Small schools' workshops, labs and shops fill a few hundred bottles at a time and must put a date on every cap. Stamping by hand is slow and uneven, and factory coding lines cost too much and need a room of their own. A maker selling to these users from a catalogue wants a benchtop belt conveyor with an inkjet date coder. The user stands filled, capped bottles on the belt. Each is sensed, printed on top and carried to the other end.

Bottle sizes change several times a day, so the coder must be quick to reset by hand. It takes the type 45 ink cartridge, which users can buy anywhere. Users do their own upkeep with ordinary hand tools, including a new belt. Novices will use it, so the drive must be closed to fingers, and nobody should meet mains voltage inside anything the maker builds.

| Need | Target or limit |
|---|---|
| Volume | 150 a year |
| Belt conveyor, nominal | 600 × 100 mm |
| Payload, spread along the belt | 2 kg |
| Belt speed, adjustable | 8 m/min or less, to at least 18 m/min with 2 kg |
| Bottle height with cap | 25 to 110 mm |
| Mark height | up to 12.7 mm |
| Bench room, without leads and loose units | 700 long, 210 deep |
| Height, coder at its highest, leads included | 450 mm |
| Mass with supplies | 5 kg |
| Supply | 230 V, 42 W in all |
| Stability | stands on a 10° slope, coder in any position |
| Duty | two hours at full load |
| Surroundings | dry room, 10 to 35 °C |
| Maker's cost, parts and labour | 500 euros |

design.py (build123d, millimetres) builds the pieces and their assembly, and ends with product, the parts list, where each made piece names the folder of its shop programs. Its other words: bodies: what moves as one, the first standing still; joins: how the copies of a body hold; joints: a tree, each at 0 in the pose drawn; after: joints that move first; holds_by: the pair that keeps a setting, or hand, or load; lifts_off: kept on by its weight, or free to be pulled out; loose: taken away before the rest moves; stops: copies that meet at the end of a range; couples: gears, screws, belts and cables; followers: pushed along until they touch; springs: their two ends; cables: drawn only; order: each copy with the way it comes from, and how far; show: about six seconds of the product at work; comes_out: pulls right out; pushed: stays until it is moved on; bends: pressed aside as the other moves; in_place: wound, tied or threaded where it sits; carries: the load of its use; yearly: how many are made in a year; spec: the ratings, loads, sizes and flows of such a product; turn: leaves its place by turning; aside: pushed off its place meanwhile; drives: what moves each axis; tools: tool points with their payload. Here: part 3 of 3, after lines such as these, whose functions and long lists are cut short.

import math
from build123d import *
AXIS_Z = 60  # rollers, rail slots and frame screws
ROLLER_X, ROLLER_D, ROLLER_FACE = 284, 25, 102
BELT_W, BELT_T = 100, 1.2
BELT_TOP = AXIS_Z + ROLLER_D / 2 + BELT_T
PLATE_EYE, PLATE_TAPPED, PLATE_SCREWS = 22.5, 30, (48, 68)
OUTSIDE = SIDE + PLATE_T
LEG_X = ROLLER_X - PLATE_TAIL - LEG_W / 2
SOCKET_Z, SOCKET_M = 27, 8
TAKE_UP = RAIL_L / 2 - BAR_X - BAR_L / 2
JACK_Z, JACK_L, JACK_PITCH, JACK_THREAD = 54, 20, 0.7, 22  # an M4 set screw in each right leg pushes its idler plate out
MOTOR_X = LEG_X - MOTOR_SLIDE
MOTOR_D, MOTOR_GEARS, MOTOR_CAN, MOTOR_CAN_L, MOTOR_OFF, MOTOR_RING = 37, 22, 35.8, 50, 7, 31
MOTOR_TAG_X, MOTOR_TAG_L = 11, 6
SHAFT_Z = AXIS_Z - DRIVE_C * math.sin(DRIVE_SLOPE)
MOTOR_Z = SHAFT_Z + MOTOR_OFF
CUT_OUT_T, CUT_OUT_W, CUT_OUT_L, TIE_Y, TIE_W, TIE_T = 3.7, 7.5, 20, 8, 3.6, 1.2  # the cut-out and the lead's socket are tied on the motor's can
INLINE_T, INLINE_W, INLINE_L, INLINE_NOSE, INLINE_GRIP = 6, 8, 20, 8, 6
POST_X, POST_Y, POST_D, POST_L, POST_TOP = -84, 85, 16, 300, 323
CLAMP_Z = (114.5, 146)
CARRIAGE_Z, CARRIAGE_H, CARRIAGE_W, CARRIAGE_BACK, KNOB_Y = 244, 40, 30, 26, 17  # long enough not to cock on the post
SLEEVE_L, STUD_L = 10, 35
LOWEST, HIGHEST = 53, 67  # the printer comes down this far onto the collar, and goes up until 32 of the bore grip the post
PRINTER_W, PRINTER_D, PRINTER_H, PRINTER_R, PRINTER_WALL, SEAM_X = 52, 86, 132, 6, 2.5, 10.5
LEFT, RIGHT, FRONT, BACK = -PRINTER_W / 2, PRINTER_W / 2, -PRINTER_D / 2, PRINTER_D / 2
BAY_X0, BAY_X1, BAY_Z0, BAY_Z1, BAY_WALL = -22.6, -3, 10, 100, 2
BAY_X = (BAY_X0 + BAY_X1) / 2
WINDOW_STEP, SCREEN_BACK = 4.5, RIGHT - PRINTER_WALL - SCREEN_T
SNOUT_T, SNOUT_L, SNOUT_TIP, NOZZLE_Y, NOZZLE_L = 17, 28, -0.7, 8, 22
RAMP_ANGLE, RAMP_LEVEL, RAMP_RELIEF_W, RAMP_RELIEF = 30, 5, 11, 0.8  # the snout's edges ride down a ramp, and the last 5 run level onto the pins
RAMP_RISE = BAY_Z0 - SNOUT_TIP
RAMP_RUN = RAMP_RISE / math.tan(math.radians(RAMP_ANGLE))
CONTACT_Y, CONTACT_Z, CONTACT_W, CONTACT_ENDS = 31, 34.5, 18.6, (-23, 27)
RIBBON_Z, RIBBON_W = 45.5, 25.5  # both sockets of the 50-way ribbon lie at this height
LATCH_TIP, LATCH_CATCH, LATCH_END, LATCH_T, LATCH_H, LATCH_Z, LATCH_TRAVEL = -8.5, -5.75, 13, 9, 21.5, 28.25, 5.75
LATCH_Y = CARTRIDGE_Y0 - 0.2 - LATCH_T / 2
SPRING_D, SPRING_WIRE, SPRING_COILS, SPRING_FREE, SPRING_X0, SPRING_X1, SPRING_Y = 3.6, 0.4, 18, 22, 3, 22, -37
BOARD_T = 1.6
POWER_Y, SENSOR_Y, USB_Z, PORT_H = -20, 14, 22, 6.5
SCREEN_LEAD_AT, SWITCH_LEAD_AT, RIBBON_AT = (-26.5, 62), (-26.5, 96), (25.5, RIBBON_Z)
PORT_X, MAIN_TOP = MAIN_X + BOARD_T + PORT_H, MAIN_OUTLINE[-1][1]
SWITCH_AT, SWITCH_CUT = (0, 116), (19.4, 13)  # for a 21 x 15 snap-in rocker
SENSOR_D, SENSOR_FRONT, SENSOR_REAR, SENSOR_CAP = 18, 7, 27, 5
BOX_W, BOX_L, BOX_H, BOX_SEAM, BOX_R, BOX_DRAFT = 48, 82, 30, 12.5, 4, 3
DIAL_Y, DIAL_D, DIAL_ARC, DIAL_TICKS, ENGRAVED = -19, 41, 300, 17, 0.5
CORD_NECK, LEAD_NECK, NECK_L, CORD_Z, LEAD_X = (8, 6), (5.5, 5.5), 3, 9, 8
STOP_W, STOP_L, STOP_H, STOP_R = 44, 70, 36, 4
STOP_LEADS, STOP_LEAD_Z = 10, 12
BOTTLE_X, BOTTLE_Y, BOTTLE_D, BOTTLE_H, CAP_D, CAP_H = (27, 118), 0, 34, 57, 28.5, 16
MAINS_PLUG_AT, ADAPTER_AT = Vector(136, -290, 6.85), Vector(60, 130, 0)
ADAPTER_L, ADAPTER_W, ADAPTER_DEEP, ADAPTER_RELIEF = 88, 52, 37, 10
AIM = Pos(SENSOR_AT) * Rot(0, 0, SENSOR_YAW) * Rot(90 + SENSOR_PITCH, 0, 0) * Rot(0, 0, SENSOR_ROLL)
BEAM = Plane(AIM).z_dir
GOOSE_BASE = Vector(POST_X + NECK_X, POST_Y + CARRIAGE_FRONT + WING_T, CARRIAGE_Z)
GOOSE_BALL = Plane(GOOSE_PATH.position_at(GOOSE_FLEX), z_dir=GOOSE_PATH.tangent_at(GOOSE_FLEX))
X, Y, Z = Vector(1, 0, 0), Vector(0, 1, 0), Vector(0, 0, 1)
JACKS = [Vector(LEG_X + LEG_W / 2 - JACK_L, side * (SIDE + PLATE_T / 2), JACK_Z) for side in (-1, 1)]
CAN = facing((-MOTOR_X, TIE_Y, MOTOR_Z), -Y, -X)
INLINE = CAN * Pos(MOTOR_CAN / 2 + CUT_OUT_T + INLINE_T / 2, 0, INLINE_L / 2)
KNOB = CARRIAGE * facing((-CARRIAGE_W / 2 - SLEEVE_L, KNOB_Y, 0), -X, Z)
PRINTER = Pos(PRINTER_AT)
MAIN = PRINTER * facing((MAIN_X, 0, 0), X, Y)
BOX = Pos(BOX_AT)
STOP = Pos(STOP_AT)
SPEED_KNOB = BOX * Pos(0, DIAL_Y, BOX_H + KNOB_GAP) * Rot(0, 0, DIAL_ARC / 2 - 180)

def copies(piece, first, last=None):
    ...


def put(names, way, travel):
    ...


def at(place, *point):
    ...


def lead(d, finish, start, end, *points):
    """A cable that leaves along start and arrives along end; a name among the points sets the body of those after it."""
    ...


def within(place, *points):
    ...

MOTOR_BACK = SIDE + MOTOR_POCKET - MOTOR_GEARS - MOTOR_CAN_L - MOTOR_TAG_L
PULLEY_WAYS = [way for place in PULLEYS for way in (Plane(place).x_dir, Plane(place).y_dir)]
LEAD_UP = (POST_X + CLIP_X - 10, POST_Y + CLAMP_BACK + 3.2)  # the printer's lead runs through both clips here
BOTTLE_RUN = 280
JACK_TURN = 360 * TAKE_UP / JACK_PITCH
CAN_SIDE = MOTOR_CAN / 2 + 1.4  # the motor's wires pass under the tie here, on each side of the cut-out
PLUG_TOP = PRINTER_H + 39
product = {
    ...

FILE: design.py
    "joints": [
        {"name": "belt drive", "type": "hinge", "on": "frame", "moves": "drive roller", "at": [-ROLLER_X, 0, AXIS_Z], "axis": [0, -1, 0]},
        {"name": "motor", "type": "hinge", "on": "frame", "moves": "motor shaft", "at": [-MOTOR_X, OUTSIDE, SHAFT_Z], "axis": [0, -1, 0]},
        {"name": "take-up", "type": "slide", "on": "frame", "moves": "idler plates", "at": [ROLLER_X - PLATE_SCREWS[0], 0, AXIS_Z], "axis": [1, 0, 0], "range": [0, TAKE_UP],
         "holds_by": ["Bearing plate-3", "Side rail-1"]},
        *[{"name": f"take-up screw {k}", "type": "screw", "on": "frame", "moves": f"take-up screw {k}", "at": list(spot), "axis": [1, 0, 0], "pitch": JACK_PITCH, "range": [0, JACK_TURN],
           "after": {f"take-up screw {first}": JACK_TURN for first in range(1, k)}} for k, spot in enumerate(JACKS, 1)],
        {"name": "idler", "type": "hinge", "on": "idler plates", "moves": "idler roller", "at": [ROLLER_X, 0, AXIS_Z], "axis": [0, -1, 0]},
        # With the knob loose the printer slides and swings on the post, until it meets the rear plate from either side
        {"name": "printer", "type": "turn-slide", "on": "frame", "moves": "printer", "at": [POST_X, POST_Y, CARRIAGE_Z], "axis": [0, 0, 1],
         "range": {"slide": [-LOWEST, HIGHEST], "turn": [-46, 246]}, "lifts_off": True, "after": {"clamp": 180}, "holds_by": ["Carriage-1", "Post-1"]},
        {"name": "clamp", "type": "screw", "on": "printer", "moves": "star knob", "at": list(KNOB.position), "axis": [-1, 0, 0], "pitch": 1, "range": [0, 360 * (STUD_L - SLEEVE_L - CARRIAGE_W / 2)],
         "comes_out": True},
        {"name": "sensor aim", "type": "ball", "on": "printer", "moves": "sensor", "at": list(GOOSE_BASE + GOOSE_BALL.origin), "axis": list(GOOSE_BALL.z_dir),
         "range": {"tilt": [-22, 45], "lean": [-45, 24], "turn": [-45, 42]}, "holds_by": ["Gooseneck head-1", "Gooseneck foot-1"]},
        {"name": "latch", "type": "slide", "on": "printer", "moves": "latch", "at": list(at(PRINTER, 0, LATCH_Y, LATCH_Z)), "axis": [1, 0, 0], "range": [0, LATCH_TRAVEL]},
        {"name": "speed", "type": "hinge", "on": "frame", "moves": "speed knob", "at": list(SPEED_KNOB.position), "axis": [0, 0, -1], "range": [0, DIAL_ARC], "holds_by": ["Speed knob-1", "Box lid-1"]},
        # The bottles stand loose on the belt, and its friction carries them
        *[{"name": f"bottle {k}", "type": "slide", "on": "frame", "moves": f"bottle {k}", "at": [x, BOTTLE_Y, BELT_TOP], "axis": [-1, 0, 0], "range": [0, BOTTLE_RUN], "loose": True,
           "after": {f"bottle {ahead}": BOTTLE_RUN for ahead in range(1, k)}}
          for k, x in enumerate(BOTTLE_X, 1)],
    ],
    "stops": [
        {"joint": "take-up", "at": 0, "between": ["Bearing plate-3", "Leg-1"]},
        {"joint": "take-up", "at": TAKE_UP, "between": ["Double nut-3", "Stop washer-1"]},
        {"joint": "printer.slide", "at": -LOWEST, "between": ["Carriage-1", "Collar-1"]},
        {"joint": "latch", "at": 0, "between": ["Latch-1", "Printer case-1"]},
        {"joint": "latch", "at": LATCH_TRAVEL, "between": ["Latch-1", "Printer bezel-1"]},
    ],
    "couples": [
        {"follows": "motor", "drive": "belt drive", "between": ["Motor pulley-1", "Roller pulley-1"], "belt": "Toothed belt-1"},
        {"follows": "idler", "drive": "belt drive", "between": ["Idler roller-1", "Drive roller-1"], "belt": "Belt-1"},
    ],
    "followers": [{"joint": "take-up", "between": ["Bearing plate-3", "Take-up screw-1"], "pushed": True}],
    "bends": [["Belt-1", "Idler roller-1"]],  # the take-up stretches the belt, or follows one that has grown
    "springs": [{"copy": "Latch spring-1", "from": ["latch", list(at(PRINTER, SPRING_X0, SPRING_Y, LATCH_Z))], "to": ["printer", list(at(PRINTER, SPRING_X1, SPRING_Y, LATCH_Z))]}],
    # With 2 kg the belt runs at 21 m/min on 0.16 N m, and gets there in a second on 0.21. Rated is the motor's torque after the toothed belt; the supply's 1.5 A sets the peak.
    "drives": [{"joint": "belt drive", "by": ["Gear motor-1", "Motor shaft-1"], "rated": 0.25, "peak": 0.36, "speed": 1700, "brake": False}],
    "tools": [{"on": "Belt-1", "at": [0, 0, BELT_TOP], "payload_kg": 2}, {"on": "Cartridge-1", "at": list(at(PRINTER, BAY_X, NOZZLE_Y, SNOUT_TIP)), "payload_kg": 0}],
    # 230 V mains: flat cord to the speed box, a double-insulated adapter with its own fuse. Its knob sets 3 to 12 V and switches the output off; it limits the current to 1.5 A.
    # Motor, 3 to 12 V, 0.8 A at full load, 1.1 A rated: the 3.5 mm lead with the stop switch in it, barrel plug, leg socket, red and black wire, inline plug. The cut-out in the red wire opens when a jam heats the can to 70 C.
    # 12 V 2 A: the printer's plug-in supply, power jack, fuse and rocker switch; the main board makes 5 V 1 A, 3.3 V 0.3 A and the head's 10.5 V from it.
    # Sensor, 12 V 15 mA: its cable and the DE-9 plug to the trigger input. Screen, 5 V 0.2 A: a flat four-core lead.
    # Cartridge, 9 V pulses of 2 us and 22 address lines at 12 V: two latched drivers and three decoders, the 50-way ribbon, contact board and pin block.
    "cables": [
        lead(5, "black rubber", -Y, (-10, -1, 0), at(BOX, 0, -BOX_L / 2 - 13, CORD_Z), (150, -163, 16), (166, -173, 22), (176, -182, 23), (181, -194, 19), (173, -217, 5), (156, -255, 3),
             (150, -282, 5), MAINS_PLUG_AT),
        lead(3.5, "black rubber", Y, -Y, at(BOX, LEAD_X, BOX_L / 2 + 10, BOX_SEAM), (155, -18, 10), (178, -6, 8), (206, -12, 8), (226, -36, 10), at(STOP, -STOP_LEADS, STOP_L / 2, STOP_LEAD_Z)),
        lead(3.5, "black rubber", Y, Y, at(STOP, STOP_LEADS, STOP_L / 2, STOP_LEAD_Z), (249, -38, 10), (238, -8, 8), (210, 10, 7), (172, 12, 7), (138, 20, 7), (124, 55, 7), (95, 92, 2),
             (22, 94, 4), (-7, 58, 4), (-23, 65, 13), (-14, 112, 18), (-40, 113, 4), (-33, 74, 4), (-29, 12, 2), (-22, -42, 2), (-27, -65, 2), (-46, -75, 2), (-69, -84, 2), (-86, -108, 2),
             (-104, -118, 2), (-134, -116, 6), (-163, -120, 18), (-180, -114, 25), (-LEG_X, -OUTSIDE - 37, SOCKET_Z)),
        lead(1.8, "red plastic", Y, Y, (-LEG_X + 1.5, -OUTSIDE + 13, SOCKET_Z), (-178.5, -40, 29), (-158, -33, 32), (-143, -29, 23), (-153, -29, 9), (-168.5, -32.5, 5), (-190, -36, 9), (-206, -26, 19),
             at(INLINE, 0, -1.25, INLINE_GRIP)),
        lead(1.6, "black plastic", Y, Y, (-LEG_X - 1.5, -OUTSIDE + 13, SOCKET_Z), (-181, -39, 34), (-152, -35, 36), (-141, -35, 29), (-148, -38, 19), (-166, -41, 15), (-188, -41, 18), (-205, -29, 24),
             at(INLINE, 0, 1.25, INLINE_GRIP)),
        lead(1.4, "red plastic", Y, -Y, at(INLINE, 0, -1.25, -INLINE_L), *within(CAN, (28, -2, -19), (31, -2, -26), (26, 0, -32), (20.5, 1.5, -26), (MOTOR_CAN / 2 + CUT_OUT_T / 2, 1.5, -CUT_OUT_L / 2))),
        lead(1.4, "red plastic", Y, Y, *within(CAN, (MOTOR_CAN / 2 + CUT_OUT_T / 2, -1.5, -CUT_OUT_L / 2), (20, -1, -20), (19, -6.5, -26), (16, -12, -20), (18, -8.5, -11), (CAN_SIDE, -6, -3), (CAN_SIDE, -6, 5), (CAN_SIDE, -6, 22),
                                               (10, -7, 35), (-5, -4, 37)), (-MOTOR_X + MOTOR_TAG_X, MOTOR_BACK, MOTOR_Z)),
        lead(1.4, "black plastic", Y, Y, at(INLINE, 0, 1.25, -INLINE_L), *within(CAN, (25, 2, -20), (22.5, 7.5, -26), (18, 11.5, -20), (18.5, 8.5, -11), (CAN_SIDE, 6, -3), (CAN_SIDE, 6, 5), (CAN_SIDE, 6, 22),
                                                                                (20, 7, 33), (15.5, 3.5, 39), (11, 0, 33)),
             (-MOTOR_X - MOTOR_TAG_X, MOTOR_BACK, MOTOR_Z)),
        lead(3.5, "black rubber", Z, X, "printer", at(PRINTER, PORT_X, POWER_Y, PLUG_TOP), (-42.5, -19, 317.5), (-45, -8, 321), (-49, 25, 317), (-53, 80, 292), (-62, 150, 262), "frame",
             (-86, 185, 222), (-90, 145, 194), (*LEAD_UP, CLAMP_Z[1] + 14), (*LEAD_UP, CLAMP_Z[1]), (*LEAD_UP, CLAMP_Z[0]), (*LEAD_UP, CLAMP_Z[0] - 14), (-90, 124, 35), (-75, 128, 6), (-35, 130, 14),
             ADAPTER_AT + (-ADAPTER_L / 2 - ADAPTER_RELIEF, 0, ADAPTER_W / 2)),
        lead(4, "black rubber", Z, BEAM, "printer", at(PRINTER, PORT_X, SENSOR_Y, PRINTER_H + 44), (-41.5, 15, 323), (-42, 28, 327), (-43, 62, 318), (-48, 100, 294), (-68, 122, 280), (-93, 128, 274), (-118, 130, 264), (-120, 130, 239),
             (-100, 128, 224), (-72, 116, 222), (-52, 94, 224), (-27, 86, 215), "sensor", (1, 84, 194), (21, 82, 180), at(AIM, 0, 0, -SENSOR_REAR - SENSOR_CAP)),
        # The ribbon is plugged into the contact board before that is fitted, and folds into a loop beside the main board's edge
        lead(0.3, "white plastic", X, -Y, "printer", *within(PRINTER, (BAY_X1 - 1, CONTACT_Y + BOARD_T + 1, RIBBON_Z), (0, 34.5, RIBBON_Z), (5, 38.5, RIBBON_Z), (13, 39, RIBBON_Z), (16.5, 36, RIBBON_Z),
                                                            (13.5, 34, RIBBON_Z), (9, 34, RIBBON_Z)), at(MAIN, RIBBON_AT[0] + 4.5, RIBBON_Z, BOARD_T + 1)),
        lead(1, "white plastic", X, Y, "printer", at(MAIN, *SCREEN_LEAD_AT, BOARD_T + 0.5), *within(MAIN, (-26.5, 58, 10), (-26, 48, 11), (-25, 34, 11), (-18, 27, 11), (-13, 33, 11), (-20, 42, 12), (-23, 48, 13)),
             at(PRINTER, SCREEN_BACK - 1.2, -18, 52)),  # long enough to lay the bezel aside and change the clock's cell
        *[lead(1.3, "red plastic", X, -X, "printer",
               *within(PRINTER, (LEFT + 17.1, SWITCH_AT[0] + 3.5 * s, SWITCH_AT[1]), (-2.5 + s, -6 + 2 * s, 115 + s), (-3, -22, 112.5 + s), (-2.5, -32, 110.5 + s), (3, -36, 106 + s), (12, -36.5, 101 + s), (17.5, -31.5, 97.5 + s)),
               at(MAIN, SWITCH_LEAD_AT[0], SWITCH_LEAD_AT[1] + s, BOARD_T + 5.5)) for s in (-1, 1)],
    ],
    "order": [
        put(copies("Side rail", 2), Z, 30),
        *[step for k in (1, 2) for step in (
            {"group": f"cross member {k}", "steps": [{"put": [f"Cross member-{k}"]}, put(f"Button screw-{2 * k - 1}", -Y, 15), put(f"Button screw-{2 * k}", Y, 15)]},
            put(f"@cross member {k}", (2 * k - 3) * X, 80))],
        put(["Bed nut-3", "Bed nut-4"], X, 255), put(["Bed nut-1", "Bed nut-2"], -X, 35), put(["Bed nut-5", "Bed nut-6"], X, 35),
        put("Slot nut-10", -X, 145), put("Slot nut-9", -X, 115),
        *[put([f"Slot nut-{k}", f"Slot nut-{k + 2}"], way, 80) for k, way in ((2, -X), (1, -X), (5, X), (6, X))],
        put(copies("Double nut", 2), -X, 40), put(copies("Double nut", 3, 4), X, 40),
        put(copies("Stop washer", 2), X, 10), put(copies("Button screw", 5, 6), X, 15),
        put("Bed-1", Z, 20), put(copies("Countersunk screw", 6), Z, 12),
        put(["Bearing plate-2", "Bearing plate-4"], Y, 20), put(["Frame screw-3", "Frame screw-4", "Frame screw-7", "Frame screw-8"], Y, 20),
        *[step for k, roller in ((1, "Drive roller"), (3, "Idler roller")) for step in (
            {"group": roller.lower(), "steps": [{"put": [f"{roller}-1"]}, put([f"Inner ring-{k}", f"Outer ring-{k}"], -Y, 15), put([f"Inner ring-{k + 1}", f"Outer ring-{k + 1}"], Y, 30)]},
            put("@" + roller.lower(), -Y, 150))],
        {"put": ["Belt-1"], "in_place": "threaded"},  # endless: it slides on from the front, over the bearings, while the idler is slid back
        put(["Bearing plate-1", "Bearing plate-3"], -Y, 20), put(["Frame screw-1", "Frame screw-2", "Frame screw-5", "Frame screw-6"], -Y, 20),
        # Motor and socket are wired on the bench, each in its leg
        {"group": "motor leg", "steps": [
            {"put": ["Motor leg-1"]}, put(["Gear motor-1", "Motor shaft-1"], -Y, 30), put(copies("Motor screw", 4), Y, 12),
            put("Cut-out-1", -X, 10), put("Motor socket-1", -X, 10), {"put": ["Cable tie-1"], "in_place": "tied"}]},
        {"group": "socket leg", "steps": [{"put": ["Socket leg-1"]}, put("Leg socket-1", -Y, 20)]},
        *[{"group": f"leg {k}", "steps": [{"put": [f"Leg-{k}"]}, put(f"Take-up screw-{k}", X, 25)]} for k in (1, 2)],
        put("@motor leg", Y, 90), put("@leg 2", Y, 20), put(["Frame screw-11", "Frame screw-12", "Frame screw-15", "Frame screw-16"], Y, 20),
        put("@socket leg", -Y, 20), put("@leg 1", -Y, 20), put(["Frame screw-9", "Frame screw-10", "Frame screw-13", "Frame screw-14"], -Y, 20),
        put("Motor plug-1", -Y, 12),
        put("Guard back-1", Y, 25), put(["Guard screw-1", "Button screw-11"], Y, 15),
        # Both pulleys slide on with the belt round them, so that it is never pried over a flange; the motor's leg then tightens it
        {"group": "pulleys", "steps": [{"put": ["Roller pulley-1", "Motor pulley-1"]}, {"put": ["Toothed belt-1"], "in_place": "threaded"}]},
        put("@pulleys", Y, 20),
        *[put(name, way, 8) for name, way in zip(copies("Pulley screw", 4), PULLEY_WAYS)],
        put("Belt guard-1", Y, 25), put(copies("Case screw", 5, 6), Y, 15),
        {"group": "stand", "steps": [
            {"put": ["Rear plate-1"]}, put(copies("Post clamp", 2), X, 30), put(copies("Button screw", 7, 10), -X, 15),
            put("Post-1", Z, 140), put(copies("Washer", 2), X, 10), put(copies("Pinch screw", 2), X, 25),
            put(copies("Cable clip", 2), Y, 10), put(copies("Mounting screw", 5, 6), Y, 15), put("Collar-1", Z, 165), put("Collar screw-1", Y, 10)]},
        put("@stand", Y, 30), put(copies("Stand screw", 2), Y, 12),

        {"group": "printer", "steps": [
            {"put": ["Printer case-1"]}, put(copies("Insert", 4), Y, 10), put("Printer switch-1", -X, 25),
            {"group": "contact board", "steps": [{"put": ["Contact board-1"]}, put("Pin block-1", -Y, 10)]},
            put("@contact board", -Y, 85), put(copies("Small screw", 5, 6), -Y, 85),
            {"group": "main board", "steps": [{"put": ["Main board-1"]}, put(["Power jack-1", "Sensor socket-1"], X, 15)]},
            put("@main board", X, 25), put(copies("Small screw", 4), X, 15),
            put("Latch-1", X, 25), put("Latch spring-1", X, 20),
            {"group": "bezel", "steps": [{"put": ["Printer bezel-1"]}, put("Screen-1", -X, 20)]},
            put("@bezel", X, 25), put(copies("Case screw", 4), -X, 50),
            put("Nose plate-1", -Z, 15), put(copies("Nose screw", 3), -Z, 10),
            {"group": "carriage", "steps": [{"put": ["Carriage-1"]}, put("Cradle-1", -Y, 10), put(copies("Cradle screw", 2), -Y, 15), put("Knob sleeve-1", -X, 10), put(["Star knob-1", "Knob stud-1"], -X, 40),
                                            put(["Gooseneck end-1", "Gooseneck foot-1", "Gooseneck head-1", "Gooseneck end-2"], Y, 12)]},
            put("@carriage", Y, 100), put(copies("Mounting screw", 4), Y, 15),
            {"group": "sensor", "steps": [put(["Sensor-1", "Sensor lens-1", "Sensor cap-1"], Z, 10), put("Sensor nut-1", BEAM, 15), put("Sensor tab-1", BEAM, 12), put("Sensor nut-2", BEAM, 10)]},
            put("@sensor", BEAM, 15), put("Gooseneck nut-1", BEAM, 12)]},
        put("@printer", Z, 110), put("Printer plug-1", Z, 20), put(["Sensor plug-1", *copies("Lock screw", 2)], Z, 20), put("Printer supply-1", Y, 30),
        {"put": ["Cartridge-1"], "path": [[0, 0.3 - RAMP_LEVEL, 0], [0, -RAMP_RUN, RAMP_RISE], [0, -60, 0]], "aside": {"Latch-1": [BAY_X1 - LATCH_TIP, 0, 0]}},
        put(["Box base-1", "Box lid-1", "Speed knob-1", "Cord relief-1", "Lead relief-1"], -Y, 60), put("Mains plug-1", Z, 20), put("Barrel plug-1", -Y, 15),
        put(["Stop case-1", "Stop button-1", "Start button-1"], -Y, 60),
        *[put([f"Bottle-{k}", f"Bottle cap-{k}"], -Y, 80) for k in (1, 2)],
    ],
    "show": [
        {"move": {"clamp": 180}, "seconds": 0.3},
        {"move": {"printer.slide": 62, "printer.turn": 25, "sensor aim.tilt": 12}, "seconds": 0.9},
        {"move": {"printer.slide": -2, "printer.turn": 0, "sensor aim.tilt": 0}, "seconds": 0.9},
        {"move": {"clamp": 0, "speed": 240}, "seconds": 0.5},
        {"move": {"belt drive": BOTTLE_RUN / math.radians(ROLLER_D / 2 + BELT_T / 2), "bottle 1": BOTTLE_RUN, "bottle 2": BOTTLE_RUN}, "seconds": 3, "steady": True},
        {"move": {"speed": 0}, "seconds": 0.5},
    ],
    "carries": [{"on": ["Bed-1"], "newtons": 20}],
    # The mass is an estimate: 4.15 kg for conveyor, stand and printer, 0.4 kg for both supplies with their cords, and 0.08 kg for the stop switch.
    "spec": {"grams": 4630, "volts": 230, "watts": 42, "size": [600, None, 330], "loads": [{"on": "Cradle-1", "newtons": 9.5}, {"joint": "belt drive", "newton_metres": 0.36}]},
}
